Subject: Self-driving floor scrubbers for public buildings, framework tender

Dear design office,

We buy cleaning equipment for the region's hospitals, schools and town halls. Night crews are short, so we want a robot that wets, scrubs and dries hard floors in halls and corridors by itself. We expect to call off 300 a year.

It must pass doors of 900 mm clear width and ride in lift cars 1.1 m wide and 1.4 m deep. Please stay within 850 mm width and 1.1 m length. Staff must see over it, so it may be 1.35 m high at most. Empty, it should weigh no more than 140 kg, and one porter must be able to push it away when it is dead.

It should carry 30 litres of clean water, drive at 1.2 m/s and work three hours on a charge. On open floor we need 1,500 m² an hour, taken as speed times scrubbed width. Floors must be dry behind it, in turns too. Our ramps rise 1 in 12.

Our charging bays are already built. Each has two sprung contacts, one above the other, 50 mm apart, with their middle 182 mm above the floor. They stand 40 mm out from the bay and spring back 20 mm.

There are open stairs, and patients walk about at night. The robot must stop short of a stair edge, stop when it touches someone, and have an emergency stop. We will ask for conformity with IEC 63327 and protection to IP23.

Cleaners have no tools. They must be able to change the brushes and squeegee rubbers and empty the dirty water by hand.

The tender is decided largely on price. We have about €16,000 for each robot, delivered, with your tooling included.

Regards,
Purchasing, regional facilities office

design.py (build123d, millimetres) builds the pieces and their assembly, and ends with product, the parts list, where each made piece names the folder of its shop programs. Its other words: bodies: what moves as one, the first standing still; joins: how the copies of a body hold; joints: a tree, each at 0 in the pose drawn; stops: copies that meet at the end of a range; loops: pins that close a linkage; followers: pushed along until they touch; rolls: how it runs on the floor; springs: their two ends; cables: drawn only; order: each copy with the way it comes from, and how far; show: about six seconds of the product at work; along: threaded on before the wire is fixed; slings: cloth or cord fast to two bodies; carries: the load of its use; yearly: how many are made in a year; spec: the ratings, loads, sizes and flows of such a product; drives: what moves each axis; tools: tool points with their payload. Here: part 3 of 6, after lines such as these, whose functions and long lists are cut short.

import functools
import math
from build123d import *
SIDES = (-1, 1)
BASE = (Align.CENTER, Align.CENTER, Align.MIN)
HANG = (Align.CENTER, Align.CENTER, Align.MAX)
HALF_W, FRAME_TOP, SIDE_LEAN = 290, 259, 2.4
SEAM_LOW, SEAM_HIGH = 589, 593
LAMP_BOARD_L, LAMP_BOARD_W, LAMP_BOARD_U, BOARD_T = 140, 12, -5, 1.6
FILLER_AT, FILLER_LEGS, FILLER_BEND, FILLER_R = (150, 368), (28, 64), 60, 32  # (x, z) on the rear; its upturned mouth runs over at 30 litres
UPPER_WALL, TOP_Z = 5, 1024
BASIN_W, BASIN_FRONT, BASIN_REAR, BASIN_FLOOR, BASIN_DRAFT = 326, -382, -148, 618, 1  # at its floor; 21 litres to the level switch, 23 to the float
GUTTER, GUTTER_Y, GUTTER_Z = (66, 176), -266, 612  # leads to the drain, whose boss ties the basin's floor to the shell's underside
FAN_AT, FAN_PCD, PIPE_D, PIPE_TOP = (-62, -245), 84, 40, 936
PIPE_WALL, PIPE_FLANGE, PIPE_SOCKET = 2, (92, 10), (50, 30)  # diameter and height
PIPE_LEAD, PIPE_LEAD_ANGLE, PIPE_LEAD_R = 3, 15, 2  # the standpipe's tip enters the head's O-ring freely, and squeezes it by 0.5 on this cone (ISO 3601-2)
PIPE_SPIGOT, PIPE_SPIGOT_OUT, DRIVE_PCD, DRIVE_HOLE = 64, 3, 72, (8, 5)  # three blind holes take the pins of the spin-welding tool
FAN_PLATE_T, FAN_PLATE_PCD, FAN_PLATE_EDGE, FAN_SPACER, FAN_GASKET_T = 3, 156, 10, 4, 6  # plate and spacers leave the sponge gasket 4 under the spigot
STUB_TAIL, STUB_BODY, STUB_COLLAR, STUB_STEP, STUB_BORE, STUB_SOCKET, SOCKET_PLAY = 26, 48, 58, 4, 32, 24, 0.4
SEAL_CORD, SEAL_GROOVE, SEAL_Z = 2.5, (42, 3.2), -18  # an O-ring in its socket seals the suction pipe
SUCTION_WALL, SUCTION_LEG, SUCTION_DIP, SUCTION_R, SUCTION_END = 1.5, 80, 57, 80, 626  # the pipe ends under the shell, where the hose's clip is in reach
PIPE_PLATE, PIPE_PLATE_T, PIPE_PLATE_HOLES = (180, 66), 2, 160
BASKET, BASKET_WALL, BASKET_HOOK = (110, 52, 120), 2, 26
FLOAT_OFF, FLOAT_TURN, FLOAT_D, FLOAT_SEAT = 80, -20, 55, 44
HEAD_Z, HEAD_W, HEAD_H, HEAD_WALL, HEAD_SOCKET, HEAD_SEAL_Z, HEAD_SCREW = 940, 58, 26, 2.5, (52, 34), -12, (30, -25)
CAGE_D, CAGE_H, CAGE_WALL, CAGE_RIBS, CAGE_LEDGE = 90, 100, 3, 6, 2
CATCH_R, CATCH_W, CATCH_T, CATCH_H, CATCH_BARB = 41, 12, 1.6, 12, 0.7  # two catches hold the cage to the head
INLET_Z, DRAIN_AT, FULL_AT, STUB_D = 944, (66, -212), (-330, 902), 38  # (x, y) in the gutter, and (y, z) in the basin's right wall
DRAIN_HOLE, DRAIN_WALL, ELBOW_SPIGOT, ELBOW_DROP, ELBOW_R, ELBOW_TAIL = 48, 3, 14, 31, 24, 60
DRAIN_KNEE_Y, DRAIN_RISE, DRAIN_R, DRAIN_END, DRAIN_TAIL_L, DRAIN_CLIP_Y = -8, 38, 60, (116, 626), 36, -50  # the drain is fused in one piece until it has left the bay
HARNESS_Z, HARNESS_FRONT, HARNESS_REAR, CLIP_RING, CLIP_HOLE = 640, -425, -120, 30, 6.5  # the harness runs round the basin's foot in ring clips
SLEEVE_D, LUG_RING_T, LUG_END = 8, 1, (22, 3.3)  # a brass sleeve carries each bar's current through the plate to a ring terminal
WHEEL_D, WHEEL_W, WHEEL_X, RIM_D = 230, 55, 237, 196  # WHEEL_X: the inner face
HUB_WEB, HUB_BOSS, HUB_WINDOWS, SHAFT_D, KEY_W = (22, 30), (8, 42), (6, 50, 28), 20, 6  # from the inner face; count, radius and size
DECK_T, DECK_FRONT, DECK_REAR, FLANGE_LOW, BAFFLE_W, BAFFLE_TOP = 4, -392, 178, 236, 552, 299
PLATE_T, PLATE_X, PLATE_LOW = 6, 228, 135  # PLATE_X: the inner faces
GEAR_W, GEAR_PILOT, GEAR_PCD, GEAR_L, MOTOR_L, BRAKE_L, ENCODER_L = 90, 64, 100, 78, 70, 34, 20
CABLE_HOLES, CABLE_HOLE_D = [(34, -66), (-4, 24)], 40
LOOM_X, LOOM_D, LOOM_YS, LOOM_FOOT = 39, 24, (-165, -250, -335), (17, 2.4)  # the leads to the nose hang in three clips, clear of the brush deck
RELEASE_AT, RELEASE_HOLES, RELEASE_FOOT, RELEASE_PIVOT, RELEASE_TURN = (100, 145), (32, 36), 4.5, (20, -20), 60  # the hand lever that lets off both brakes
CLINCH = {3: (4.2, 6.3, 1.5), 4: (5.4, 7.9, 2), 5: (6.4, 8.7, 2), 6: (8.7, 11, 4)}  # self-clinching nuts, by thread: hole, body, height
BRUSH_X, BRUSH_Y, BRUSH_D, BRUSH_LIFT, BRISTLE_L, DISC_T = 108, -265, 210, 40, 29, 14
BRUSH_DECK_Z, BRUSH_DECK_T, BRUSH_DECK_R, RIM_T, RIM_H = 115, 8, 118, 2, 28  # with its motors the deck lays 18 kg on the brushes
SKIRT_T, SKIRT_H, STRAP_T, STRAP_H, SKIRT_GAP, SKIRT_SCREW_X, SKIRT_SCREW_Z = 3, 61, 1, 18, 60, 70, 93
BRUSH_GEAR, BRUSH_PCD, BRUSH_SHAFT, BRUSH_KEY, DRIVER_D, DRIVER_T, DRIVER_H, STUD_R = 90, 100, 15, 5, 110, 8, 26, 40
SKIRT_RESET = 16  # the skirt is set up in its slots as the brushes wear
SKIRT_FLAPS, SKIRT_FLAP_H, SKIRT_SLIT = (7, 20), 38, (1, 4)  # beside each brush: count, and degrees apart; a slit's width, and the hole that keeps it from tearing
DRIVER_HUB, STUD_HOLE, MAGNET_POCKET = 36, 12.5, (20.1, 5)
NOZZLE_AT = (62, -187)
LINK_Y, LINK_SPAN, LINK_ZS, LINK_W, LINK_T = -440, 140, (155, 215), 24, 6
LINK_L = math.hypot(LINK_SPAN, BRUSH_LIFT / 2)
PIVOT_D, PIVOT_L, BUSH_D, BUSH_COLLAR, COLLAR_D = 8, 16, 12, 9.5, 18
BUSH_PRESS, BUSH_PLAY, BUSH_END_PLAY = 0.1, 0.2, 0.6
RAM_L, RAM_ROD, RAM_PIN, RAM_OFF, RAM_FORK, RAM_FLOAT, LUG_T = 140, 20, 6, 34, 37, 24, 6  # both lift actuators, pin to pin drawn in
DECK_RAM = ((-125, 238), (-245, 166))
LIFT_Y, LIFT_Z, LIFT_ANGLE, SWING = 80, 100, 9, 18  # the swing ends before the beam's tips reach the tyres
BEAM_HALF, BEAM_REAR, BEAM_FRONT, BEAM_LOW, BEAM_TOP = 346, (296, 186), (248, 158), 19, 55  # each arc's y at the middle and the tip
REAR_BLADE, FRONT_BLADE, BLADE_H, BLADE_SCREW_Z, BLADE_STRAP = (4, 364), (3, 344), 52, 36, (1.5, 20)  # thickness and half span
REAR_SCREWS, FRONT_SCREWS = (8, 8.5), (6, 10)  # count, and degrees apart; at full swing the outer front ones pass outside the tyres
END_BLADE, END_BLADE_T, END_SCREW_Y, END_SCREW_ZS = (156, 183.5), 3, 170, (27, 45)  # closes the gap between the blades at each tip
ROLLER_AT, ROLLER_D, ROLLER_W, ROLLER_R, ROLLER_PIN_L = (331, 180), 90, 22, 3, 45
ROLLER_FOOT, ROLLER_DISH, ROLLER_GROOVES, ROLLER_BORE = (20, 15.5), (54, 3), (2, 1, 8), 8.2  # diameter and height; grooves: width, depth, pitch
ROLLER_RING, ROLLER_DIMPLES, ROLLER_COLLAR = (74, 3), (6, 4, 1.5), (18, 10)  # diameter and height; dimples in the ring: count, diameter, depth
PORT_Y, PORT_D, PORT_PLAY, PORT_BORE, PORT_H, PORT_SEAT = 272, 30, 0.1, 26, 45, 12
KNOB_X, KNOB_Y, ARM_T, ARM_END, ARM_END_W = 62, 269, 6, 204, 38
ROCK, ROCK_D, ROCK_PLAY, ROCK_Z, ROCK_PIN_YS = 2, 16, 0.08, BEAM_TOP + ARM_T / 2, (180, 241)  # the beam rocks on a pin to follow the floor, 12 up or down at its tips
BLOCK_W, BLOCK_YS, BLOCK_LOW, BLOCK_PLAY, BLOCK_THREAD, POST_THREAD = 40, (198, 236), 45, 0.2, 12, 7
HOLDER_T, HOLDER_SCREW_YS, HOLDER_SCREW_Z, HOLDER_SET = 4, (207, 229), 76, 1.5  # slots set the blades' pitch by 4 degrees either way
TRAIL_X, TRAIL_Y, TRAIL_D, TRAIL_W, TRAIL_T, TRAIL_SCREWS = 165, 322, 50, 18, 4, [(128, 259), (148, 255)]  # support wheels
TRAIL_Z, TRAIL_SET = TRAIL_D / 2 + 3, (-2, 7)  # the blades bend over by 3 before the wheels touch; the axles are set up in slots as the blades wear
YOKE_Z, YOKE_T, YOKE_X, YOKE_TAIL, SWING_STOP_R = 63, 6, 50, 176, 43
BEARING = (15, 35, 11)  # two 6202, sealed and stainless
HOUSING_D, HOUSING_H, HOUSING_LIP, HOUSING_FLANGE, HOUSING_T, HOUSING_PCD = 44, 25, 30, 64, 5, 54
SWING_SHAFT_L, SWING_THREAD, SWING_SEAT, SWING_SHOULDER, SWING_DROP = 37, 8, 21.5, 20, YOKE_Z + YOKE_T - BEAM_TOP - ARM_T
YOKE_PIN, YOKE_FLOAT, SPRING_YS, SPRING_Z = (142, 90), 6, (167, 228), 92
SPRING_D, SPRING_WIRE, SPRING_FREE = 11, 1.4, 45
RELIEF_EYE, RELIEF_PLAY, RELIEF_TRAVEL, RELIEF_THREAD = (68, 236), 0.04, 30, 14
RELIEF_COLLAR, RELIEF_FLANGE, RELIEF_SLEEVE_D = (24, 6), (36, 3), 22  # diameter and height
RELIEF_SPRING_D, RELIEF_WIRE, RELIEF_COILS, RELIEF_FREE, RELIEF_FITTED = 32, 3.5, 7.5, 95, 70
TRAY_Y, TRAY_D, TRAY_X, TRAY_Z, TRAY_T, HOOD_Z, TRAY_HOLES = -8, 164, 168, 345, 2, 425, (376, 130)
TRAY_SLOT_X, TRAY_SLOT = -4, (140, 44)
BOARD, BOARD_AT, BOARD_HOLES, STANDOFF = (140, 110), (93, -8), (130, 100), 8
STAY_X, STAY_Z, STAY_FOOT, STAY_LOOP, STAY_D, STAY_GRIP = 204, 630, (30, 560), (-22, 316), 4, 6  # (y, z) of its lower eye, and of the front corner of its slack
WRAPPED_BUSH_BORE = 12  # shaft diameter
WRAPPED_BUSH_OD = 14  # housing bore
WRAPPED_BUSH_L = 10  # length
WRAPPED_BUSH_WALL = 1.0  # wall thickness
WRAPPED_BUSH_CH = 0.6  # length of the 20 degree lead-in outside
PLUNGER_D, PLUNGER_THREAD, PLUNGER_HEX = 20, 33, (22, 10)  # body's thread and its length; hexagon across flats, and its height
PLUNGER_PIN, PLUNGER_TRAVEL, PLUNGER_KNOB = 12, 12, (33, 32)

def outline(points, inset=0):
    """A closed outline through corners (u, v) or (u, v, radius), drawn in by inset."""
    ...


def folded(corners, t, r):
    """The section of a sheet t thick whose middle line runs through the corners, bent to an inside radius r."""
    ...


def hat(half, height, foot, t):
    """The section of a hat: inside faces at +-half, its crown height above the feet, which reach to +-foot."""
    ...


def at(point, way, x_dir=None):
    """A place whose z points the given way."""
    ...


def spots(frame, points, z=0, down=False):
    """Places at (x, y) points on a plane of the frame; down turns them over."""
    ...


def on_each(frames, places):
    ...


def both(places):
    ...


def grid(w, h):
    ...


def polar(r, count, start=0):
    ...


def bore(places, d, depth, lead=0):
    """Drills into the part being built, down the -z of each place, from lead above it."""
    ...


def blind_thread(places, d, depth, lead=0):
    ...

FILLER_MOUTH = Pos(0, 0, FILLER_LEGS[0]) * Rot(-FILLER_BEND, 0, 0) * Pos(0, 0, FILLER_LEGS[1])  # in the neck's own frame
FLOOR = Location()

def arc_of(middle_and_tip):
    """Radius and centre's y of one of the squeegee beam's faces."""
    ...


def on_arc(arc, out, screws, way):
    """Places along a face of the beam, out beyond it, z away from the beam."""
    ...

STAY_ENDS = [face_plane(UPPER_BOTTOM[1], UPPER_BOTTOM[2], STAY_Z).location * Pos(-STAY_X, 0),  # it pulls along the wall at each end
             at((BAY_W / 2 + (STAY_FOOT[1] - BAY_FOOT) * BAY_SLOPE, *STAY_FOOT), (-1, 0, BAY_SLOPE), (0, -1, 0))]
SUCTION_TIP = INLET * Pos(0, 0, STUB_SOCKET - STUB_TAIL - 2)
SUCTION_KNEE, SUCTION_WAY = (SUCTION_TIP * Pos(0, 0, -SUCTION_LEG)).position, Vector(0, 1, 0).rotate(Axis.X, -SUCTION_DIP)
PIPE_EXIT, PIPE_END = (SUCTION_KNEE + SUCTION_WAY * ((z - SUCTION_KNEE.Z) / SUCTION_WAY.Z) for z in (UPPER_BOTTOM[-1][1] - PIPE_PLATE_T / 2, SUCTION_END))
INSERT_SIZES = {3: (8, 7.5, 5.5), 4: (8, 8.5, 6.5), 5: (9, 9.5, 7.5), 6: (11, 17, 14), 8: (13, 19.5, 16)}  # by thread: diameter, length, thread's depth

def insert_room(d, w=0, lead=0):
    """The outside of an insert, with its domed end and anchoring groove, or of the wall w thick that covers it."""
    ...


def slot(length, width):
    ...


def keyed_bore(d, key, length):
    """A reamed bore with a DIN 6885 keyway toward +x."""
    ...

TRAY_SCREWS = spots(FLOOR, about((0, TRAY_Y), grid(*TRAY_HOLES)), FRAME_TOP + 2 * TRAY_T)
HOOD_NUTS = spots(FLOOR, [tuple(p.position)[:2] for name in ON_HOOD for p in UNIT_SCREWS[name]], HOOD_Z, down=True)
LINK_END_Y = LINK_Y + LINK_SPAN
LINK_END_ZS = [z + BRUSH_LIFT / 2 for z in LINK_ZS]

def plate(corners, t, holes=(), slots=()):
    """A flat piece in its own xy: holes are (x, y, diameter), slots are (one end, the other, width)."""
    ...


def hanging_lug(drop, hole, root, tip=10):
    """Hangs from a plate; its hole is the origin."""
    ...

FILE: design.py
def make_electronics_hood():
    """Keeps drips off, and carries the fuse box and the isolator; open to the front and rear for air and leads."""
    with BuildPart() as hood:
        base = FRAME_TOP + TRAY_T
        extrude(Plane((0, TRAY_Y, base), (1, 0, 0), (0, -1, 0)) * hat(TRAY_X + TRAY_T + 1, HOOD_Z - base, TRAY_HOLES[0] / 2 + 10, TRAY_T), amount=TRAY_D / 2,
                both=True)
        bore(TRAY_SCREWS, 6.6, TRAY_T)
        bore(HOOD_NUTS, CLINCH[4][0], TRAY_T)
    return hood.part


def make_control_board():
    with BuildPart() as board:
        Box(*BOARD, BOARD_T, align=BASE)
        with GridLocations(*BOARD_HOLES, 2, 2):
            Hole(1.6)
    return board.part


# ---------------------------------------------------------------- Brush deck, about the middle of its top face

BRUSH_DECK = Pos(0, BRUSH_Y, BRUSH_DECK_Z)
SKIRT_FIXES = [at((s * SKIRT_SCREW_X, way * BRUSH_DECK_R, SKIRT_SCREW_Z - BRUSH_DECK_Z), (0, way, 0), (0, 0, -1)) for s in SIDES for way in SIDES]


def make_brush_deck():
    with BuildPart() as deck:
        with BuildSketch():
            SlotCenterToCenter(2 * BRUSH_X, 2 * BRUSH_DECK_R - 0.6)
            for s in SIDES:
                with Locations((s * BRUSH_X, 0)):
                    Circle(20.2, mode=Mode.SUBTRACT)
                    with PolarLocations(BRUSH_PCD / 2, 4, 45):
                        Circle(3.3, mode=Mode.SUBTRACT)
                with Locations((s * NOZZLE_AT[0], NOZZLE_AT[1] - BRUSH_Y)):
                    Circle(5, mode=Mode.SUBTRACT)
        extrude(amount=-BRUSH_DECK_T)
    return deck.part


def round_the_deck(inside, t, top, height, hole, reset=0):
    """A strip rolled round both brushes, open at the rear; its holes run down by reset."""
    r = inside + t / 2
    with BuildPart() as strip:
        with BuildSketch(Plane.XY.offset(top)):
            SlotCenterToCenter(2 * BRUSH_X, 2 * r + t)
            SlotCenterToCenter(2 * BRUSH_X, 2 * r - t, mode=Mode.SUBTRACT)
            with Locations((0, r)):
                Rectangle(SKIRT_GAP, 20, mode=Mode.SUBTRACT)
        extrude(amount=-height)
        bore(SKIRT_FIXES, hole, RIM_T + 1, lead=SKIRT_T + STRAP_T + 1)
        if reset:
            with BuildSketch([Plane(p) for p in SKIRT_FIXES]):
                SlotCenterPoint((reset / 2, 0), (reset, 0), hole)
            extrude(amount=t, mode=Mode.SUBTRACT)
    return strip.part


def make_deck_rim():
    return round_the_deck(BRUSH_DECK_R - RIM_T, RIM_T, -BRUSH_DECK_T, RIM_H, 4.5)


def make_skirt():
    """Slits part it into flaps beside each brush, which fold up to let the brush out."""
    (count, pitch), (width, end) = SKIRT_FLAPS, SKIRT_SLIT
    slits = [Pos(s * BRUSH_X, 0, -BRUSH_DECK_T - 3 - SKIRT_H) * Rot(0, 0, 90 - 90 * s + (k - count / 2) * pitch) * Pos(BRUSH_DECK_R + SKIRT_T / 2, 0)
             for s in SIDES for k in range(count + 1)]
    with BuildPart() as skirt:
        add(round_the_deck(BRUSH_DECK_R, SKIRT_T, -BRUSH_DECK_T - 3, SKIRT_H, 5, SKIRT_RESET))
        with Locations(slits):
            Box(2 * SKIRT_T, width, 2 * SKIRT_FLAP_H, mode=Mode.SUBTRACT)
        bore(on_each(slits, [at((SKIRT_T / 2, 0, SKIRT_FLAP_H), (1, 0, 0))]), end, SKIRT_T + 1, lead=1)
    return skirt.part


def make_skirt_strap():
    return round_the_deck(BRUSH_DECK_R + SKIRT_T, STRAP_T, SKIRT_SCREW_Z - BRUSH_DECK_Z + STRAP_H / 2, STRAP_H, 4.5)


def make_deck_ear():
    """Drawn in (y, z)."""
    y, top = LINK_END_Y, LINK_END_ZS[1] + 12
    return plate([(y - 22, BRUSH_DECK_Z), (y + 70, BRUSH_DECK_Z), (y + 12, top, 10), (y - 12, top, 10)], LUG_T, [(y, z, 6) for z in LINK_END_ZS])


def make_deck_lug():
    """The pin lifts at the slot's upper end. In work it stands 16 further on, and the deck floats on its brushes: 10 up, and 18 down as they wear."""
    (y0, z0), (y, z) = DECK_RAM
    way = Vector(y - y0, z - z0 - BRUSH_LIFT).normalized()
    return plate([(y - 56, BRUSH_DECK_Z), (y + 9, BRUSH_DECK_Z), (y + 9, z + 9, 8), (y - 18, z + 9, 8)], LUG_T,
                 slots=[((y, z), Vector(y, z) + way * RAM_FLOAT, RAM_PIN + 0.2)])


def make_link():
    with BuildPart() as link:
        with BuildSketch():
            with Locations((LINK_L / 2, 0)):
                SlotCenterToCenter(LINK_L, LINK_W)
                with GridLocations(LINK_L, 1, 2, 1):
                    Circle(BUSH_D / 2, mode=Mode.SUBTRACT)
        extrude(amount=LINK_T)
    return link.part


def make_pivot_bush():
    """Pressed into a link; its collar is the spacer. It runs on an ISO 7379 shoulder screw."""
    with BuildPart() as bush:
        Cylinder(COLLAR_D / 2, BUSH_COLLAR - BUSH_END_PLAY, align=HANG)
        Cylinder((BUSH_D + BUSH_PRESS) / 2, LINK_T, align=BASE)
        chamfer(bush.edges().sort_by(Axis.Z)[-1], 0.5)
        Hole((PIVOT_D + BUSH_PLAY) / 2)
    return bush.part


def make_brush_driver():
    """Three holes take the brush's studs, and three magnets hold it up."""
    with BuildPart() as driver:
        Cylinder(DRIVER_D / 2, DRIVER_T, align=BASE)
        Cylinder(DRIVER_HUB / 2, DRIVER_H, align=BASE)
        keyed_bore(BRUSH_SHAFT, BRUSH_KEY, DRIVER_H)
        with PolarLocations(STUD_R, 3):
            Hole(STUD_HOLE / 2)
        bore(spots(FLOOR, polar(STUD_R, 3, 60), down=True), *MAGNET_POCKET)
    return driver.part


# ---------------------------------------------------------------- Squeegee

REAR_FIXES = on_arc(BEAM_REAR, REAR_BLADE[0] + BLADE_STRAP[0], REAR_SCREWS, 1)
FRONT_FIXES = on_arc(BEAM_FRONT, FRONT_BLADE[0] + BLADE_STRAP[0], FRONT_SCREWS, -1)
ROLLER_TAPS = spots(FLOOR, [(s * ROLLER_AT[0], ROLLER_AT[1]) for s in SIDES], BEAM_TOP)
END_TAPS = both([at((BEAM_HALF, END_SCREW_Y, z), (1, 0, 0)) for z in END_SCREW_ZS])
BEAM_TAPS = [(both([Pos(KNOB_X, KNOB_Y, BEAM_TOP)]), 8, 17), (ROLLER_TAPS, 6, 13), (both(spots(FLOOR, TRAIL_SCREWS, BEAM_TOP)), 5, 10),
             (on_arc(BEAM_REAR, 0, REAR_SCREWS, 1) + on_arc(BEAM_FRONT, 0, FRONT_SCREWS, -1), 5, 9), (END_TAPS, 4, 9)]  # places, thread, depth
BLOCK_TAPS = both([at((BLOCK_W / 2, y, HOLDER_SCREW_Z), (1, 0, 0)) for y in HOLDER_SCREW_YS])
BLOCK_POST = Pos(0, SPRING_YS[1], BLOCK_LOW + BLOCK_W)
ROCK_AXIS = at((0, BLOCK_YS[1], ROCK_Z), (0, 1, 0), (0, 0, -1))
ROCK_SLOT = ARM_T * math.cos(math.radians(ROCK)) + ARM_END_W * math.sin(math.radians(ROCK))
ROCK_GROOVE = (12, 1.4)  # for a DIN 6799 clip


def beam_plan(inset=0, half=BEAM_HALF):
    (rear, rear_y), (front, front_y) = arc_of(BEAM_REAR), arc_of(BEAM_FRONT)
    with BuildSketch() as plan:
        with Locations((0, rear_y)):
            Circle(rear - inset)
        with Locations((0, front_y)):
            Circle(front + inset, mode=Mode.SUBTRACT)
        Rectangle(2 * half, 2 * BEAM_REAR[0] + 20, mode=Mode.INTERSECT)
    return plan.sketch


def make_squeegee_beam():
    """Its flat underside roofs a passage of 48 x 16 between the blades, where 25 litres of air a second run at 16 m/s."""
    with BuildPart() as beam:
        extrude(Plane.XY.offset(BEAM_LOW) * beam_plan(), amount=BEAM_TOP - BEAM_LOW)
        bore([Pos(0, PORT_Y, BEAM_TOP)], PORT_D, BEAM_TOP - BEAM_LOW)
        for taps in BEAM_TAPS:
            blind_thread(*taps, lead=1)
    return beam.part


def along_the_beam(arc, way, out, t, half, low, height, fixes, hole):
    """A strip t thick, out from one of the beam's faces."""
    radius, y = arc_of(arc)
    span = math.degrees(math.asin(half / radius))
    with BuildPart() as strip:
        with BuildSketch(Plane((0, y, 0), x_dir=Vector(0, 1, 0).rotate(Axis.Z, -span), z_dir=Vector(1, 0, 0).rotate(Axis.Z, -span))):
            with Locations((radius + way * (out + t / 2), low + height / 2)):
                Rectangle(t, height)
        revolve(axis=Axis((0, y, 0), (0, 0, 1)), revolution_arc=2 * span)
        bore(fixes, hole, 8, lead=1)
    return strip.part


def make_rear_blade():
    return along_the_beam(BEAM_REAR, 1, 0, *REAR_BLADE, 0, BLADE_H, REAR_FIXES, 6)


def make_front_blade():
    """Notches let the water in."""
    with BuildPart() as blade:
        add(along_the_beam(BEAM_FRONT, -1, 0, *FRONT_BLADE, 0, BLADE_H, FRONT_FIXES, 6))
        with Locations([Pos(0, 0, -BLADE_SCREW_Z) * p for p in on_arc(BEAM_FRONT, 0, (10, 5), -1)]):
            Box(6, 16, 12, mode=Mode.SUBTRACT)
    return blade.part


def make_end_blade():
    """Drawn in (y, z)."""
    front, rear = END_BLADE
    return plate([(front, 0), (rear, 0), (rear, BLADE_H), (front, BLADE_H)], END_BLADE_T, [(END_SCREW_Y, z, 4.5) for z in END_SCREW_ZS])


def make_rear_strap():
    return along_the_beam(BEAM_REAR, 1, REAR_BLADE[0], BLADE_STRAP[0], BEAM_HALF, BLADE_SCREW_Z - BLADE_STRAP[1] / 2, BLADE_STRAP[1], REAR_FIXES, 5.5)


def make_front_strap():
    return along_the_beam(BEAM_FRONT, -1, FRONT_BLADE[0], BLADE_STRAP[0], BEAM_HALF - 8, BLADE_SCREW_Z - BLADE_STRAP[1] / 2, BLADE_STRAP[1], FRONT_FIXES, 5.5)


def make_suction_port():
    """Bonded into the beam with epoxy."""
    with BuildPart() as port:
        Cylinder(STUB_D / 2, PORT_H, align=BASE)
        Cylinder((PORT_D - PORT_PLAY) / 2, PORT_SEAT, align=HANG)
        chamfer([port.edges().sort_by(Axis.Z)[k] for k in (0, -1)], 0.5)
        Hole(PORT_BORE / 2)
    return port.part


ROLLER_TOP = ROLLER_FOOT[1] + ROLLER_W
DIMPLES = spots(FLOOR, polar((ROLLER_RING[0] + ROLLER_DISH[0]) / 4, ROLLER_DIMPLES[0]), ROLLER_TOP + ROLLER_RING[1])


def make_guide_roller():
    (foot, low), (dish, sunk), (ring, proud), (width, depth, pitch), top = ROLLER_FOOT, ROLLER_DISH, ROLLER_RING, ROLLER_GROOVES, ROLLER_TOP
    with BuildPart() as roller:
        with BuildSketch(Plane.XZ):
            add(outline([(0, 0), (foot / 2, 0), (foot / 2, low), (ROLLER_D / 2, low, ROLLER_R), (ROLLER_D / 2, top, ROLLER_R), (ring / 2, top),
                         (ring / 2, top + proud), (dish / 2, top + proud), (dish / 2, top - sunk), (0, top - sunk)]))
            with Locations([(ROLLER_D / 2, (low + top + s * pitch) / 2) for s in SIDES]):
                Rectangle(2 * depth, width, mode=Mode.SUBTRACT)
        revolve(axis=Axis.Z)
        Hole(ROLLER_BORE / 2)
        bore(DIMPLES, *ROLLER_DIMPLES[1:])
    return roller.part


def make_left_trail_bracket():
    """Holds a support wheel behind the blade."""
    x, z = TRAIL_X - TRAIL_T / 2 + 6, BEAM_TOP + TRAIL_T / 2
    with BuildPart() as bracket:
        extrude(Plane.XZ.offset(-TRAIL_Y - 12) * folded([(x - 52, z), (x, z), (x, TRAIL_Z - 12)], TRAIL_T, TRAIL_T + 1), amount=TRAIL_Y + 12 - 245)
        with Locations((x + 1, TRAIL_Y - 22 - 40, 30)):  # the flange starts behind the blade's screws
            Box(20, 80, 70, mode=Mode.SUBTRACT)
        bore(spots(FLOOR, TRAIL_SCREWS, BEAM_TOP + TRAIL_T), 5.5, TRAIL_T)
        with BuildSketch(Plane.YZ.offset(x)):
            SlotCenterPoint((TRAIL_Y, TRAIL_Z + sum(TRAIL_SET) / 2), (TRAIL_Y, TRAIL_Z + TRAIL_SET[1]), 6.4)
        extrude(amount=TRAIL_T / 2, both=True, mode=Mode.SUBTRACT)
    return bracket.part


def make_right_trail_bracket():
    return mirror(make_left_trail_bracket(), Plane.YZ)


def make_swing_arm():
    """The rocker pin is welded into the notch in its end."""
    (root, _), x, notch = ROCK_PIN_YS, ARM_END_W / 2, ROCK_D / 2
    half = [(28, LIFT_Y - 24, 22), (28, root - 30, 30), (x, root, 30), (x, ARM_END, 2), (notch, ARM_END), (notch, root)]
    corners = half + [(-u, *rest) for u, *rest in half[::-1]]
    return plate(corners, ARM_T, [(0, LIFT_Y, BEARING[0] + 0.3), (0, LIFT_Y + SWING_STOP_R, 8)])


def make_rocker_pin():
    """z = 0 is the block's rear face."""
    (root, tip), (groove, width) = (y - BLOCK_YS[1] for y in ROCK_PIN_YS), ROCK_GROOVE
    with BuildPart() as pin:
        with Locations((0, 0, tip)):
            Cylinder((ROCK_D - ROCK_PLAY) / 2, tip - root, align=HANG)
        chamfer(pin.edges().sort_by(Axis.Z)[-1], 1)
        with BuildSketch(Plane.XY.offset(BLOCK_PLAY)):
            Circle(ROCK_D)
            Circle(groove / 2, mode=Mode.SUBTRACT)
        extrude(amount=width, mode=Mode.SUBTRACT)
    return pin.part


def make_rocker_block():
    """Turns on the pin."""
    front, rear = BLOCK_YS
    with BuildPart() as block:
        with Locations((0, (front + rear) / 2, BLOCK_LOW)):
            Box(BLOCK_W, rear - front, BLOCK_W, align=BASE)
        with Locations((0, front, ROCK_Z)):
            Box(BLOCK_W, 2 * (ARM_END + BLOCK_PLAY - front), ROCK_SLOT, mode=Mode.SUBTRACT)
        bore([ROCK_AXIS], ROCK_D, rear - front)
        blind_thread(BLOCK_TAPS, 6, BLOCK_THREAD)
        blind_thread([BLOCK_POST], 5, POST_THREAD)
    return block.part

def make_left_beam_holder():
    """Its knob's slot is open to the rear: a squeegee that is caught pulls off at about 170 N on its tip."""
    x, z, (front, rear), end = (BLOCK_W + HOLDER_T) / 2, BEAM_TOP + HOLDER_T / 2, HOLDER_SCREW_YS, KNOB_Y + 14
    with BuildPart() as holder:
        extrude(Plane.XZ.offset(-end) * folded([(x, HOLDER_SCREW_Z + 12), (x, z), (KNOB_X + 18, z)], HOLDER_T, HOLDER_T), amount=end - front + 11)
        with Locations((0, rear + 11 + 30, z)):  # room for the suction port
            Box(BLOCK_W + 6 * HOLDER_T, 60, 80, mode=Mode.SUBTRACT)
        with BuildSketch(Plane.XY.offset(z)):
            SlotCenterPoint((KNOB_X, end), (KNOB_X, KNOB_Y), 9)
        with BuildSketch(Plane.YZ.offset(x)):
            SlotCenterPoint((front, HOLDER_SCREW_Z), (front, HOLDER_SCREW_Z + HOLDER_SET), 6.4)
            with Locations((rear, HOLDER_SCREW_Z)):
                Circle(3.2)
        extrude(amount=HOLDER_T / 2, both=True, mode=Mode.SUBTRACT)
    return holder.part


def make_right_beam_holder():
    return mirror(make_left_beam_holder(), Plane.YZ)


def make_swing_shaft():
    """z = 0 is the shoulder under the bearings."""
    with BuildPart() as shaft:
        Cylinder(BEARING[0] / 2, SWING_DROP + ARM_T, align=HANG)
        Cylinder(SWING_SHOULDER / 2, SWING_DROP, align=HANG)
        Cylinder(BEARING[0] / 2, SWING_SEAT, align=BASE)
        chamfer(shaft.edges().sort_by(Axis.Z)[-1], 0.5)
        Cylinder(SWING_THREAD / 2, SWING_SHAFT_L, align=BASE)
        chamfer(shaft.edges().sort_by(Axis.Z)[-1], 0.8)
    return shaft.part


def make_swing_housing():
    with BuildPart() as housing:
        Cylinder(HOUSING_FLANGE / 2, HOUSING_T, align=BASE)
        Cylinder(HOUSING_D / 2, HOUSING_H, align=BASE)
        Cylinder(BEARING[1] / 2, 2 * BEARING[2], align=BASE, mode=Mode.SUBTRACT)
        chamfer(housing.edges().group_by(Axis.Z)[0].sort_by(SortBy.RADIUS)[0], 0.5)
        Hole(HOUSING_LIP / 2)
        with PolarLocations(HOUSING_PCD / 2, 4, 45):
            Hole(2.25)
    return housing.part


YOKE_TAPS = [(x, LIFT_Y + y, 4) for x, y in polar(HOUSING_PCD / 2, 4, 45)] + [(0, SPRING_YS[0], 5)]
YOKE_EARS = both([at((YOKE_X, LIFT_Y, LIFT_Z), (1, 0, 0))])


def make_lift_yoke():
    """Its arched slot stops the arm's swing."""
    x, z, flat = YOKE_X - YOKE_T / 2, YOKE_Z + YOKE_T / 2, YOKE_X - 3 * YOKE_T - 2
    with BuildPart() as yoke:
        extrude(Plane.XZ.offset(-LIFT_Y) * folded([(-x, LIFT_Z + 13), (-x, z), (x, z), (x, LIFT_Z + 13)], YOKE_T, 2 * YOKE_T), amount=HOUSING_FLANGE / 2,
                both=True)
        extrude(Plane.XY.offset(YOKE_Z) * outline([(-flat, LIFT_Y), (flat, LIFT_Y), (flat, LIFT_Y + SWING_STOP_R + 12, 10), (12, YOKE_TAIL, 8),
                                                   (-12, YOKE_TAIL, 8), (-flat, LIFT_Y + SWING_STOP_R + 12, 10)]), amount=YOKE_T)
        with BuildSketch(Plane.XY.offset(YOKE_Z)):
            with Locations((0, LIFT_Y)):
                Circle(HOUSING_LIP / 2)
            with BuildLine(mode=Mode.PRIVATE) as way:
                CenterArc((0, LIFT_Y), SWING_STOP_R, 90 - SWING + 0.3, 2 * SWING - 0.6)
            SlotArc(way.edge(), 13.4)
        extrude(amount=YOKE_T, mode=Mode.SUBTRACT)
        for x, y, d in YOKE_TAPS:
            bore([Pos(x, y, YOKE_Z + YOKE_T)], d, YOKE_T)
        bore(YOKE_EARS, 6, YOKE_T)
    return yoke.part


def make_yoke_lug():
    """In work the pin stands in the middle of a slot in line with the actuator, and the squeegee rides 12 up and down on its own weight."""
    (y, z), foot = YOKE_PIN, YOKE_Z + YOKE_T
    end = Vector(y, z) + (Vector(y, z) - Vector(RELIEF_EYE)).normalized() * YOKE_FLOAT
    return plate([(y - 10, foot), (y + 14, foot), (y + 9, z + 9, 8), (y - 9, z + 9, 8)], LUG_T, slots=[((y, z), end, RAM_PIN + 0.2)])


SPRING_L = SPRING_YS[1] - SPRING_YS[0] - 5


def make_centring_spring():
    with BuildPart() as spring:
        Cylinder(SPRING_D / 2, SPRING_L, align=BASE)
        Hole(SPRING_D / 2 - SPRING_WIRE)
    return spring.part


RELIEF_ROD_L = RELIEF_FLANGE[1] + RELIEF_FITTED
RELIEF_SLEEVE_L = RELIEF_ROD_L - RELIEF_TRAVEL


def make_relief_sleeve():
    """Welded on the frame deck. Its bore takes two ISO 3547 bushes, and its ends stop the rod."""
    with BuildPart() as sleeve:
        Cylinder(RELIEF_FLANGE[0] / 2, RELIEF_FLANGE[1], align=BASE)
        Cylinder(RELIEF_SLEEVE_D / 2, RELIEF_SLEEVE_L, align=BASE)
        Hole(WRAPPED_BUSH_OD / 2)
        chamfer(sleeve.edges().group_by(Axis.Z)[-1], 0.5)
    return sleeve.part


def make_wrapped_bush_bush():
    lead = WRAPPED_BUSH_CH * math.tan(math.radians(20))
    with BuildPart() as bush:
        Cylinder(WRAPPED_BUSH_OD / 2, WRAPPED_BUSH_L, align=(Align.CENTER, Align.CENTER, Align.MIN))
        chamfer(bush.edges().filter_by(GeomType.CIRCLE), WRAPPED_BUSH_CH, lead, reference=bush.faces().filter_by(GeomType.CYLINDER)[0])
        Cylinder(WRAPPED_BUSH_BORE / 2, 3 * WRAPPED_BUSH_L, mode=Mode.SUBTRACT)
        chamfer(bush.edges().filter_by(GeomType.CIRCLE).filter_by(lambda e: abs(e.radius - WRAPPED_BUSH_BORE / 2) < 0.01), 0.2 * WRAPPED_BUSH_WALL)
        with Locations((0, -WRAPPED_BUSH_OD / 2, 0)):
            Box(0.1 + 0.008 * WRAPPED_BUSH_OD, WRAPPED_BUSH_OD, 3 * WRAPPED_BUSH_L, mode=Mode.SUBTRACT)  # the joint
    return bush.part


def make_relief_rod():
    """z = 0 is the collar's face, which the spring draws up against the sleeve."""
    with BuildPart() as rod:
        Cylinder(RELIEF_COLLAR[0] / 2, RELIEF_COLLAR[1], align=HANG)
        Cylinder((WRAPPED_BUSH_BORE - RELIEF_PLAY) / 2, RELIEF_ROD_L, align=BASE)
        chamfer(rod.edges().sort_by(Axis.Z)[-1], 0.5)
        blind_thread([Pos(0, 0, RELIEF_ROD_L)], 8, RELIEF_THREAD)
    return rod.part


def make_relief_lug():
    return hanging_lug(FRAME_TOP - RELIEF_COLLAR[1] - RELIEF_EYE[1], RAM_PIN + 0.2, 20, 9)


def make_relief_spring():
    with BuildPart() as spring:
        Cylinder(RELIEF_SPRING_D / 2, RELIEF_FITTED, align=BASE)
        Hole(RELIEF_SPRING_D / 2 - RELIEF_WIRE)
    return spring.part


# ---------------------------------------------------------------- Inside the recovery basin

def make_hose_stub():
    """Spin-welded to the basin's wall, z into the basin. The suction pipe plugs into its tail."""
    with BuildPart() as stub:
        Cylinder(STUB_BODY / 2, STUB_TAIL, align=HANG)
        with Locations((0, 0, -STUB_TAIL)):
            Cylinder((STUB_D + SOCKET_PLAY) / 2, STUB_SOCKET, align=BASE, mode=Mode.SUBTRACT)
        chamfer(stub.edges().group_by(Axis.Z)[0], 1)
        with Locations((0, 0, SEAL_Z)):
            Cylinder(SEAL_GROOVE[0] / 2, SEAL_GROOVE[1], mode=Mode.SUBTRACT)
        Cylinder(STUB_D / 2, 3 * STUB_STEP, align=BASE)
        with Locations((0, 0, 0), (0, 0, 2 * STUB_STEP)):
            Cylinder(STUB_COLLAR / 2, STUB_STEP, align=BASE)
        Hole(STUB_BORE / 2)
    return stub.part


def bent_tube(corners, radius, d, inside):
    with BuildPart() as tube:
        with BuildLine():
            FilletPolyline(corners, radius=radius)
        with BuildSketch(Plane(corners[0], x_dir=(1, 0, 0), z_dir=Vector(corners[1]) - Vector(corners[0]))):
            Circle(d / 2)
            Circle(inside / 2, mode=Mode.SUBTRACT)
        sweep()
    return tube.part


def make_suction_pipe():
    return bent_tube([SUCTION_TIP.position, SUCTION_KNEE, PIPE_END], SUCTION_R, STUB_D, STUB_D - 2 * SUCTION_WALL)


def make_pipe_plate():
    """Welded round the suction pipe, and screwed across the rear hatch."""
    dip = math.radians(SUCTION_DIP)
    with BuildPart() as flat:
        with BuildSketch():
            RectangleRounded(*PIPE_PLATE, 20)
            Ellipse(STUB_D / 2 + 0.2, (STUB_D + PIPE_PLATE_T * math.cos(dip)) / 2 / math.sin(dip) + 0.1, mode=Mode.SUBTRACT)
            with GridLocations(PIPE_PLATE_HOLES, 1, 2, 1):
                Circle(3.5, mode=Mode.SUBTRACT)
        extrude(amount=PIPE_PLATE_T / 2, both=True)
    return flat.part


def basket_body(w=0):
    with BuildPart() as body:
        with BuildSketch():
            RectangleRounded(BASKET[0] - 2 * w, BASKET[1] - 2 * w, 8 - w)
        extrude(amount=BASKET[2] - w, taper=1)
        fillet(body.edges().group_by(Axis.Z)[-1], 4 - w)
    return body.part


def basket_keyhole():
    """It lifts off over the stub's collar."""
    with BuildSketch(Plane.XZ.offset(BASKET[1] / 2 - 6)) as keyhole:
        with Locations((0, BASKET_HOOK + 17)):
            SlotCenterToCenter(34, STUB_D + 0.2, rotation=90)
        with Locations((0, BASKET_HOOK + 34)):
            Circle(STUB_COLLAR / 2 + 1)
    return extrude(keyhole.sketch, amount=40, mode=Mode.PRIVATE)


def make_debris_basket():
    """Hangs in the groove of the inlet stub; drawn mouth down."""
    with BuildPart() as basket:
        add(basket_body())
        add([basket_body(BASKET_WALL), basket_keyhole()], mode=Mode.SUBTRACT)
        with Locations((0, 0, BASKET[2])):
            with GridLocations(7, 1, 13, 1):
                Box(3, BASKET[1] - 16, 2 * BASKET_WALL + 1, mode=Mode.SUBTRACT)
    return basket.part


DRIVE_HOLES = spots(FLOOR, polar(DRIVE_PCD / 2, 3), PIPE_FLANGE[1])


def make_pipe_flange():
    """Spin-welded to the basin's floor and to the shell's underside, which it ties together. The standpipe is fused in, so that no seal or screw lies under water."""
    with BuildPart() as flange:
        for d, height in (PIPE_FLANGE, PIPE_SOCKET):
            Cylinder(d / 2, height, align=BASE)
        Cylinder(PIPE_SPIGOT / 2 - 0.05, BASIN_FLOOR - SEAM_HIGH + PIPE_SPIGOT_OUT, align=HANG)
        chamfer(flange.edges().sort_by(Axis.Z)[0], 1)
        with Locations((0, 0, PIPE_FLANGE[1])):
            Cylinder(PIPE_D / 2 + 0.05, PIPE_SOCKET[1], align=BASE, mode=Mode.SUBTRACT)
        Hole(PIPE_D / 2 - PIPE_WALL)
        bore(DRIVE_HOLES, *DRIVE_HOLE)
    return flange.part


def make_fan_gasket():
    """Sponge rubber between the fan's eye and the flange's spigot; it seals air only."""
    with BuildPart() as gasket:
        Cylinder(PIPE_SPIGOT / 2 - 1, FAN_GASKET_T, align=BASE)
        Hole(PIPE_D / 2 - PIPE_WALL)
    return gasket.part


def make_fan_plate():
    """Hangs the fan under the shell's dry skin."""
    corners = [(*p, FAN_PLATE_EDGE) for p in polar(FAN_PLATE_PCD / 2 + 2 * FAN_PLATE_EDGE, 3)]
    return plate(corners, FAN_PLATE_T, [(0, 0, PIPE_SPIGOT), *((*p, 5.5) for p in polar(FAN_PCD / 2, 3)), *((*p, 6.6) for p in polar(FAN_PLATE_PCD / 2, 3))])


PIPE_LOW = BASIN_FLOOR + PIPE_FLANGE[1]
PIPE_L, PIPE_TIP_D = PIPE_TOP - PIPE_LOW, PIPE_D - 2 * PIPE_LEAD * math.tan(math.radians(PIPE_LEAD_ANGLE))


def make_standpipe():
    with BuildPart() as pipe:
        with BuildSketch(Plane.XZ):
            add(outline([(0, 0), (PIPE_D / 2, 0), (PIPE_D / 2, PIPE_L - PIPE_LEAD, PIPE_LEAD_R), (PIPE_TIP_D / 2, PIPE_L), (0, PIPE_L)]))
        revolve(axis=Axis.Z)
        Hole(PIPE_D / 2 - PIPE_WALL)
    return pipe.part


HEAD_NUT = at((-HEAD_SCREW[0], 0, HEAD_SCREW[1]), (-1, 0, 0), (0, 1, 0))


def make_float_head():
    """Turns the air from the seat over the ball down into the standpipe, from which it lifts off once its wing screw is slack. z = 0 is the seat."""
    with BuildPart() as head:
        with BuildSketch():
            with Locations((FLOAT_OFF / 2, 0)):
                SlotCenterToCenter(FLOAT_OFF, HEAD_W)
        extrude(amount=HEAD_H)
        fillet(head.edges().group_by(Axis.Z)[-1], HEAD_WALL)
        with Locations((FLOAT_OFF, 0, 0)):
            Cylinder(CAGE_D / 2 + CAGE_LEDGE, HEAD_WALL, align=BASE)
            with PolarLocations(CATCH_R, 2, 90):
                Box(8, CATCH_W + 6, CATCH_H, align=BASE)
            with PolarLocations(CATCH_R - 0.5, 2, 90):
                Box(CATCH_T + 1.4, CATCH_W + 0.6, CATCH_H, align=BASE, mode=Mode.SUBTRACT)
        with BuildSketch(Plane.XY.offset(HEAD_WALL)):
            with Locations((FLOAT_OFF / 2, 0)):
                SlotCenterToCenter(FLOAT_OFF, HEAD_W - 2 * HEAD_WALL)
        extrude(amount=HEAD_H - 2 * HEAD_WALL, mode=Mode.SUBTRACT)
        Cylinder(HEAD_SOCKET[0] / 2, HEAD_SOCKET[1], align=HANG)
        with Locations(HEAD_NUT):
            Cylinder(7, 12, align=HANG)
        bore([Pos(0, 0, PIPE_TOP - HEAD_Z)], PIPE_D + SOCKET_PLAY, HEAD_SOCKET[1])
        chamfer(head.edges().group_by(Axis.Z)[0].sort_by(SortBy.RADIUS)[0], 1)
        with Locations((0, 0, HEAD_SEAL_Z)):
            Cylinder((PIPE_D + SEAL_GROOVE[0] - STUB_D) / 2, SEAL_GROOVE[1], mode=Mode.SUBTRACT)
        bore([Pos(0, 0, HEAD_WALL)], PIPE_D - 2 * PIPE_WALL, HEAD_SOCKET[1])
        bore([Pos(FLOAT_OFF, 0, HEAD_WALL)], FLOAT_SEAT, HEAD_WALL)
        bore([HEAD_NUT], 6, 12)
    return head.part


def make_float_cage():
    """Its ribs guide the ball and back the screen; the side toward the inlet is shut against spray. It comes off when its two catches are pinched."""
    guide, back = FLOAT_D / 2 + 1, CATCH_R + CATCH_T / 2
    with BuildPart() as cage:
        with BuildSketch():
            Circle(CAGE_D / 2)
            Circle(CATCH_R - CAGE_WALL, mode=Mode.SUBTRACT)
        extrude(amount=-CAGE_WALL)
        with Locations((0, 0, -CAGE_H)):
            Cylinder(CAGE_D / 2 + CAGE_LEDGE, CAGE_WALL, align=BASE)
        with PolarLocations((guide + CAGE_D / 2 - 0.2) / 2, CAGE_RIBS, 90):
            Box(CAGE_D / 2 - 0.2 - guide, CAGE_WALL, CAGE_H, align=HANG)
        with BuildSketch(Plane.YZ):
            with Locations((CAGE_D / 2 - 1, -CAGE_H / 2)):
                Rectangle(2, CAGE_H)
        revolve(axis=Axis.Z, revolution_arc=360 / CAGE_RIBS)
        with BuildSketch(Plane.YZ):
            add(outline([(back - CATCH_T, 0), (back, 0), (back, CATCH_H + 0.1), (back + CATCH_BARB, CATCH_H + 0.1), (back, CATCH_H + 4), (back, CATCH_H + 8),
                         (back - CATCH_T, CATCH_H + 8)]))
            mirror(about=Plane.YZ)
        extrude(amount=CATCH_W / 2, both=True)
    return cage.part


DRAIN_Z = SEAM_HIGH - ELBOW_DROP
DRAIN_PATH = [(DRAIN_AT[0], *p) for p in ((DRAIN_AT[1] + ELBOW_TAIL, DRAIN_Z), (DRAIN_KNEE_Y, DRAIN_Z),
                                          (DRAIN_KNEE_Y + (DRAIN_END[1] - DRAIN_Z) / math.tan(math.radians(DRAIN_RISE)), DRAIN_END[1]), DRAIN_END)]


def make_drain_pipe():
    """Carries the dirty water over the battery bay; its highest floor lies 3 under the gutter's."""
    return bent_tube(DRAIN_PATH, DRAIN_R, PIPE_D, PIPE_D - 2 * DRAIN_WALL)



def turned(*steps, hole=0):
    """A round part from (diameter, from z, to z) steps."""
    with BuildPart() as part:
        for d, low, high in steps:
            with Locations((0, 0, low)):
                Cylinder(d / 2, high - low, align=BASE)
        if hole:
            Hole(hole / 2)
    return part.part


def snap_in(d, length, wall, *steps):
    """A round fitting whose barb catches behind a wall; the steps stand in front of it."""
    with BuildPart() as fitting:
        add(turned((d - 0.1, -length, 0), *steps))
        with Locations((0, 0, -wall - 0.3)):
            Cone(d / 2 - 0.2, d / 2 + 0.4, 3, align=HANG)
    return fitting.part


def hexagon(flats, low, high, mode=Mode.ADD):
    add(Solid.extrude(Face(Wire.make_polygon([(x, y, low) for x, y in polar(flats / math.sqrt(3), 6)])), (0, 0, high - low)), mode=mode)


def make_cap_screw(d, length):
    head, key = {4: (7, 3), 5: (8.5, 4), 6: (10, 5), 8: (13, 6)}[d]
    with BuildPart() as screw:
        add(turned((d, -length, 0), (head, 0, d)))
        hexagon(key, d / 2, d, Mode.SUBTRACT)
    return screw.part


def make_button_screw(d, length):
    head, key, h = {3: 5.7, 4: 7.6, 5: 9.5, 6: 10.5, 8: 14}[d], {3: 2, 4: 2.5, 5: 3, 6: 4, 8: 5}[d], 0.55 * d
    with BuildPart() as screw:
        add(turned((d, -length, 0), (head, 0, h)))
        fillet(screw.edges().sort_by(Axis.Z)[-1], 0.8 * h)
        hexagon(key, 0.4 * h, h, Mode.SUBTRACT)
    return screw.part


def make_tapping_screw(d, length):
    h = 0.8 * d
    with BuildPart() as screw:
        add(turned((d, -length, 0), (1.9 * d, 0, h)))
        fillet(screw.edges().sort_by(Axis.Z)[-1], h / 2)
        chamfer(screw.edges().sort_by(Axis.Z)[0], 0.35 * d)
        with Locations(Pos(0, 0, h), Pos(0, 0, h) * Rot(0, 0, 90)):
            Box(d, 0.2 * d, h, mode=Mode.SUBTRACT)
    return screw.part


SHOULDER = (6, 11, 13, 5.5)  # ISO 7379, 8 mm: thread, its length, head, its height


def make_shoulder_screw(length):
    d, (thread, run, head, h) = PIVOT_D, SHOULDER
    with BuildPart() as screw:
        add(turned((thread, -length - run, 0), (d - 0.03, -length, 0), (head, 0, h)))
        hexagon(d / 2, h / 3, h, Mode.SUBTRACT)
    return screw.part


def make_nut(d, flats, h, collar=0):
    """With a collar, a nylon-insert nut of that height."""
    with BuildPart() as nut:
        hexagon(flats, 0, h)
        if collar:
            Cylinder(0.44 * flats, collar, align=BASE)
        Hole(d / 2)
    return nut.part


def make_clinch_nut(d):
    hole, body, h = CLINCH[d]
    return turned((hole, -0.9, 0), (body, 0, h), hole=d)


def make_ring_terminal():
    with BuildPart() as terminal:
        add(turned((9.5, 0, LUG_RING_T), hole=5.3))
        with Locations((8, 0, 0)):
            Box(8, 5, LUG_RING_T, align=BASE)
        add(at((LUG_END[0], 0, LUG_END[1]), (-1, 0, 0)) * turned((2 * LUG_END[1] - 0.2, 0, 13.5)))
    return terminal.part


def make_hose_cuff(d):
    """Lies on a stub whose end is z = 0, and takes the hose beyond it."""
    with BuildPart() as cuff:
        add(turned((d + 7, -28, 12), (d + 9, -20, -8), hole=d))
        with Locations((0, d / 2 + 8, -14)):  # the clip's worm
            Box(16, 10, 12)
    return cuff.part


def make_seal(d):
    with BuildPart() as ring:
        Torus((d + SEAL_CORD) / 2, SEAL_CORD / 2)
    return ring.part


ELBOW_END = at((0, -ELBOW_TAIL, ELBOW_DROP), (0, -1, 0), (1, 0, 0))


def make_drain_boss():
    depth = GUTTER_Z - SEAM_HIGH
    return turned((DRAIN_HOLE + 8, -depth - 2, -depth), (DRAIN_HOLE - 0.2, -depth, 0), hole=PIPE_D)


def make_drain_elbow():
    inside = PIPE_D - 2 * DRAIN_WALL
    with BuildPart() as elbow:
        add(bent_tube([(0, 0, -ELBOW_SPIGOT), (0, 0, ELBOW_DROP), ELBOW_END.position], ELBOW_R, PIPE_D, inside))
        add(turned((54, 0, 4), hole=inside))
    return elbow.part


def make_drain_tail():
    with BuildPart() as tail:
        add(turned((PIPE_D, 0, 6), (STUB_D, 6, DRAIN_TAIL_L - 18)))
        with Locations([(0, 0, DRAIN_TAIL_L - 6 * k - 3) for k in range(3)]):  # barbs, each with a land for the clip to press on
            Cone(STUB_D / 2, STUB_D / 2 - 1.2, 3, align=BASE)
            Cylinder(STUB_D / 2, 3, align=HANG)
        Hole(STUB_BORE / 2 - 1)
    return tail.part


def make_drain_clip():
    with BuildPart() as clip:
        with BuildSketch(Plane.XZ):
            Rectangle(24, ELBOW_DROP, align=(Align.CENTER, Align.MIN))
            with Locations((0, ELBOW_DROP)):
                Circle(PIPE_D / 2 + 3)
                Circle(PIPE_D / 2, mode=Mode.SUBTRACT)
                Rectangle(PIPE_D - 1, PIPE_D, align=(Align.CENTER, Align.MIN), mode=Mode.SUBTRACT)
        extrude(amount=9, both=True)
        bore([Pos(0, 0, 5)], 6.6, 5)
        bore([Pos(0, 0, 5)], 12, 0, lead=10)
    return clip.part


def make_lint_screen():
    rows, height = 4, CAGE_H - CAGE_WALL
    with BuildPart() as screen:
        add(turned((CAGE_D + 1.4, -height, 0), hole=CAGE_D + 0.4))
        with Locations([(0, 0, -height * (k + 0.5) / rows) for k in range(rows)]):
            with PolarLocations(CAGE_D / 2, 2 * CAGE_RIBS):
                Box(8, 22, height / rows - 2, mode=Mode.SUBTRACT)
    return screen.part


def make_harness_clip():
    """A ring that opens for the leads, on a stalk with a barb."""
    height = HARNESS_Z - SEAM_HIGH - UPPER_WALL
    with BuildPart() as clip:
        add(snap_in(CLIP_HOLE, 9, UPPER_WALL, (14, 0, 2), (6, 2, height - CLIP_RING / 2 - 1)))
        add(at((0, 0, height), (0, 1, 0)) * turned((CLIP_RING + 4, -4, 4), hole=CLIP_RING))
    return clip.part


def make_tank_stay():
    """A cord, which does not conduct, with an eye terminal at each end; it hangs slack beside the electronics while the tank is shut."""
    top, foot = ((p * Pos(0, -36, 3.5)).position for p in STAY_ENDS)
    front, low = STAY_LOOP
    down = -Plane(STAY_ENDS[0]).y_dir
    knee = top + down * ((front - top.Y) / down.Y)
    with BuildPart() as stay:
        with BuildLine():
            FilletPolyline([top, knee, (knee.X, front, low), (knee.X, foot.Y, low), foot], radius=24)
        with BuildSketch(Plane(top, z_dir=down)):
            Circle(STAY_D / 2)
        sweep()
        for p in STAY_ENDS:
            add([p * turned((18, 2, 5), hole=PIVOT_D + 0.4), p * at((0, -7, 3.5), (0, -1, 0)) * turned((6, 0, 31))])
    return stay.part


def make_filler_neck():
    with BuildPart() as neck:
        add(bent_tube([(0, 0, 0), (0, 0, FILLER_LEGS[0]), FILLER_MOUTH.position], FILLER_R, 50, 42))
        add(turned((49.8, -10, 0), (66, 0, 4), hole=42))
    return neck.part


def make_plunger_body():
    with BuildPart() as body:
        Cylinder(PLUNGER_D / 2, PLUNGER_THREAD, align=HANG)
        hexagon(PLUNGER_HEX[0], 0, PLUNGER_HEX[1])
        Hole(PLUNGER_PIN / 2 + 0.03)
    return body.part


def make_plunger_pin():
    (d, h), low = PLUNGER_KNOB, PLUNGER_HEX[1] + 0.3
    with BuildPart() as pin:
        with BuildSketch(Plane.XZ):
            add(outline([(0, low), (0.3 * d, low), (0.3 * d, low + h / 3, 6), (d / 2, low + h / 2, 3), (d / 2, low + h, 8), (0, low + h)]))
        revolve(axis=Axis.Z)
        add(turned((PLUNGER_PIN, -PLUNGER_THREAD - PLUNGER_TRAVEL, low)))
        chamfer(pin.edges().sort_by(Axis.Z)[0], 1)
    return pin.part


RELEASE_AXIS = at((0, *RELEASE_PIVOT), (-1, 0, 0))


def make_release_base():
    """Hangs under z = 0; its two Bowden cables leave toward -y."""
    with BuildPart() as base:
        Box(RELEASE_HOLES[0] + 12, 60, RELEASE_FOOT, align=HANG)
        Box(20, 60, 30, align=HANG)
        with Locations((0, RELEASE_PIVOT[0], -8)):
            Box(8.4, 30, 30, align=HANG, mode=Mode.SUBTRACT)
        add(RELEASE_AXIS * turned((6, -11, 11)))
        bore(spots(FLOOR, grid(*RELEASE_HOLES)), 4.5, RELEASE_FOOT)
    return base.part


def make_release_lever():
    y, z = RELEASE_PIVOT
    with BuildPart() as lever:
        with BuildSketch(Plane.YZ):
            SlotCenterPoint((y + 30, z), (y, z), 14)
            with Locations((y, z)):
                Circle(3.05, mode=Mode.SUBTRACT)
        extrude(amount=4, both=True)
        add(at((0, y, z), (0, 1, 0)) * turned((20, 45, 90)))
        fillet(lever.edges().sort_by(Axis.Y)[-1], 6)
    return lever.part


def make_loom_clip():
    """Its screw's head lies on z = 0."""
    reach, t = LOOM_FOOT
    with BuildPart() as clip:
        with BuildSketch(Plane.XZ):
            with Locations((3 - reach / 2, -t / 2)):
                Rectangle(reach + 6, t)
            with Locations((-reach, LOOM_D / 2 - t + 0.1)):
                Circle(LOOM_D / 2)
                Circle(LOOM_D / 2 - 2, mode=Mode.SUBTRACT)
        extrude(amount=6, both=True)
        bore([FLOOR], 4.3, t)
    return clip.part


def make_grommet():
    return turned((CABLE_HOLE_D, -DECK_T, 0), (CABLE_HOLE_D + 6, 0, 2), (CABLE_HOLE_D + 2, -DECK_T - 2, -DECK_T), hole=CABLE_HOLE_D - 5)


def make_edge_grommet():
    (length, width), lip = TRAY_SLOT, 1.2
    with BuildPart() as grommet:
        for low in (-lip, TRAY_T):
            extrude(Plane.XY.offset(low) * slot(length + 4, width + 4), amount=lip)
        extrude(slot(length, width), amount=TRAY_T)
        extrude(slot(length - 2 * lip, width - 2 * lip), amount=2 * TRAY_T, both=True, mode=Mode.SUBTRACT)
    return grommet.part


def make_grooved_pin():
    groove = -RAM_ROD - 0.3
    return turned((10, 0, 2), (RAM_PIN - 0.03, groove, 0), (5, groove - 1, 0), (RAM_PIN - 0.03, groove - 3, groove - 0.75))


def make_clip(groove, d, t):
    with BuildPart() as clip:
        add(turned((d, 0, t), hole=groove))
        with Locations((groove, 0, 0)):
            Box(2 * groove, 0.84 * groove, 3 * t, mode=Mode.SUBTRACT)
    return clip.part


def make_wing_screw():
    with BuildPart() as screw:
        add(turned((5, -12, 0), (10, 0, 6)))
        with BuildSketch(Plane.XZ):
            add(outline([(-4, 1), (4, 1), (14, 8, 3), (9, 14, 3), (2, 6), (-2, 6), (-9, 14, 3), (-14, 8, 3)]))
        extrude(amount=1.1, both=True)
    return screw.part


def make_knurled_screw():
    """Its head is low, to clear the rear blade's tip."""
    with BuildPart() as screw:
        add(turned((4, -12, 0), (16, 0, 3.5)))
        with PolarLocations(8.3, 24):
            Hole(0.6)
    return screw.part


def make_star_knob():
    with BuildPart() as knob:
        add(turned((8, -20, 0), (18, 0, 14), (40, 14, 26)))
        with PolarLocations(24, 7):
            Hole(6.5)
    return knob.part


def make_insert(d):
    """It lies flush with the wall, so that the screw clamps metal."""
    with BuildPart() as insert:
        add(insert_room(d))
        Hole(d / 2, INSERT_SIZES[d][2])
    return insert.part


def make_key(w, length):
    with BuildPart() as key:
        extrude(Plane.YZ * slot(length, w).rotate(Axis.Z, 90), amount=w)
    return key.part


WHEEL_KEY, BRUSH_KEY_AT = Pos(SHAFT_D / 2 - 3.5, 0, 33), Pos(BRUSH_SHAFT / 2 - 3, 0, -18)
SHAFT_END = WHEEL_X - PLATE_X + HUB_BOSS[1] - 2
DRIVER_Z = -6 - DRIVER_H


def make_gearbox(width, pcd, length, pilot, pilot_h, shaft):
    """Square flange on z = 0, body below; its bearings and lip seal are inside."""
    with BuildPart() as box:
        with BuildSketch():
            RectangleRounded(width, width, 9)
        extrude(amount=-16)
        add(turned((width - 8, -length, 0), (pilot, 0, pilot_h)))
        bore(spots(FLOOR, polar(pcd / 2, 4, 45)), 6, 13)
        bore([Pos(0, 0, pilot_h)], shaft + 0.1, 40 + pilot_h)
    return box.part


def make_servo_motor():
    with BuildPart() as motor:
        with BuildSketch(Plane.XY.offset(-GEAR_L)) as section:
            Rectangle(80, 80)
            chamfer(section.vertices(), 10)
        extrude(amount=-MOTOR_L)
        with Locations((0, 40, -GEAR_L - MOTOR_L + 18)):  # plug
            Box(24, 16, 22)
    return motor.part


def make_wheel_shaft():
    with BuildPart() as shaft:
        add(turned((25, -40, WHEEL_X - PLATE_X + HUB_BOSS[0]), (SHAFT_D - 0.02, 0, SHAFT_END)))
        chamfer(shaft.edges().sort_by(Axis.Z)[-1], 0.8)
        add(WHEEL_KEY * make_key(KEY_W, 25), mode=Mode.SUBTRACT)
        bore([Pos(0, 0, SHAFT_END)], 8, 19)
    return shaft.part


def make_brush_shaft():
    with BuildPart() as shaft:
        add(turned((20, -6, 40), (BRUSH_SHAFT - 0.02, DRIVER_Z + 2, 0)))
        chamfer(shaft.edges().sort_by(Axis.Z)[0], 0.8)
        add(BRUSH_KEY_AT * make_key(BRUSH_KEY, 18), mode=Mode.SUBTRACT)
        bore(spots(FLOOR, [(0, 0)], DRIVER_Z + 2, down=True), 6, 16)
    return shaft.part


def make_brush_motor():
    with BuildPart() as motor:
        add(turned((86, 62, 112), (60, 112, 122)))
        with PolarLocations(43, 18):  # cooling ribs
            with Locations((0, 0, 87)):
                Box(6, 5, 38, mode=Mode.SUBTRACT)
    return motor.part


WATER_HOLES = polar(92.5, 12, 15)


def make_brush_disc():
    with BuildPart() as disc:
        Cylinder(BRUSH_D / 2 - 2, DISC_T, align=HANG)
        Hole(22)
        add(turned((192, -7, 0), hole=132), mode=Mode.SUBTRACT)  # gutter, with holes at its outer wall down to the floor
        with Locations(WATER_HOLES):
            Hole(3)
        with PolarLocations(STUD_R, 3):
            Cylinder(6, DRIVER_T, align=BASE)
    return disc.part
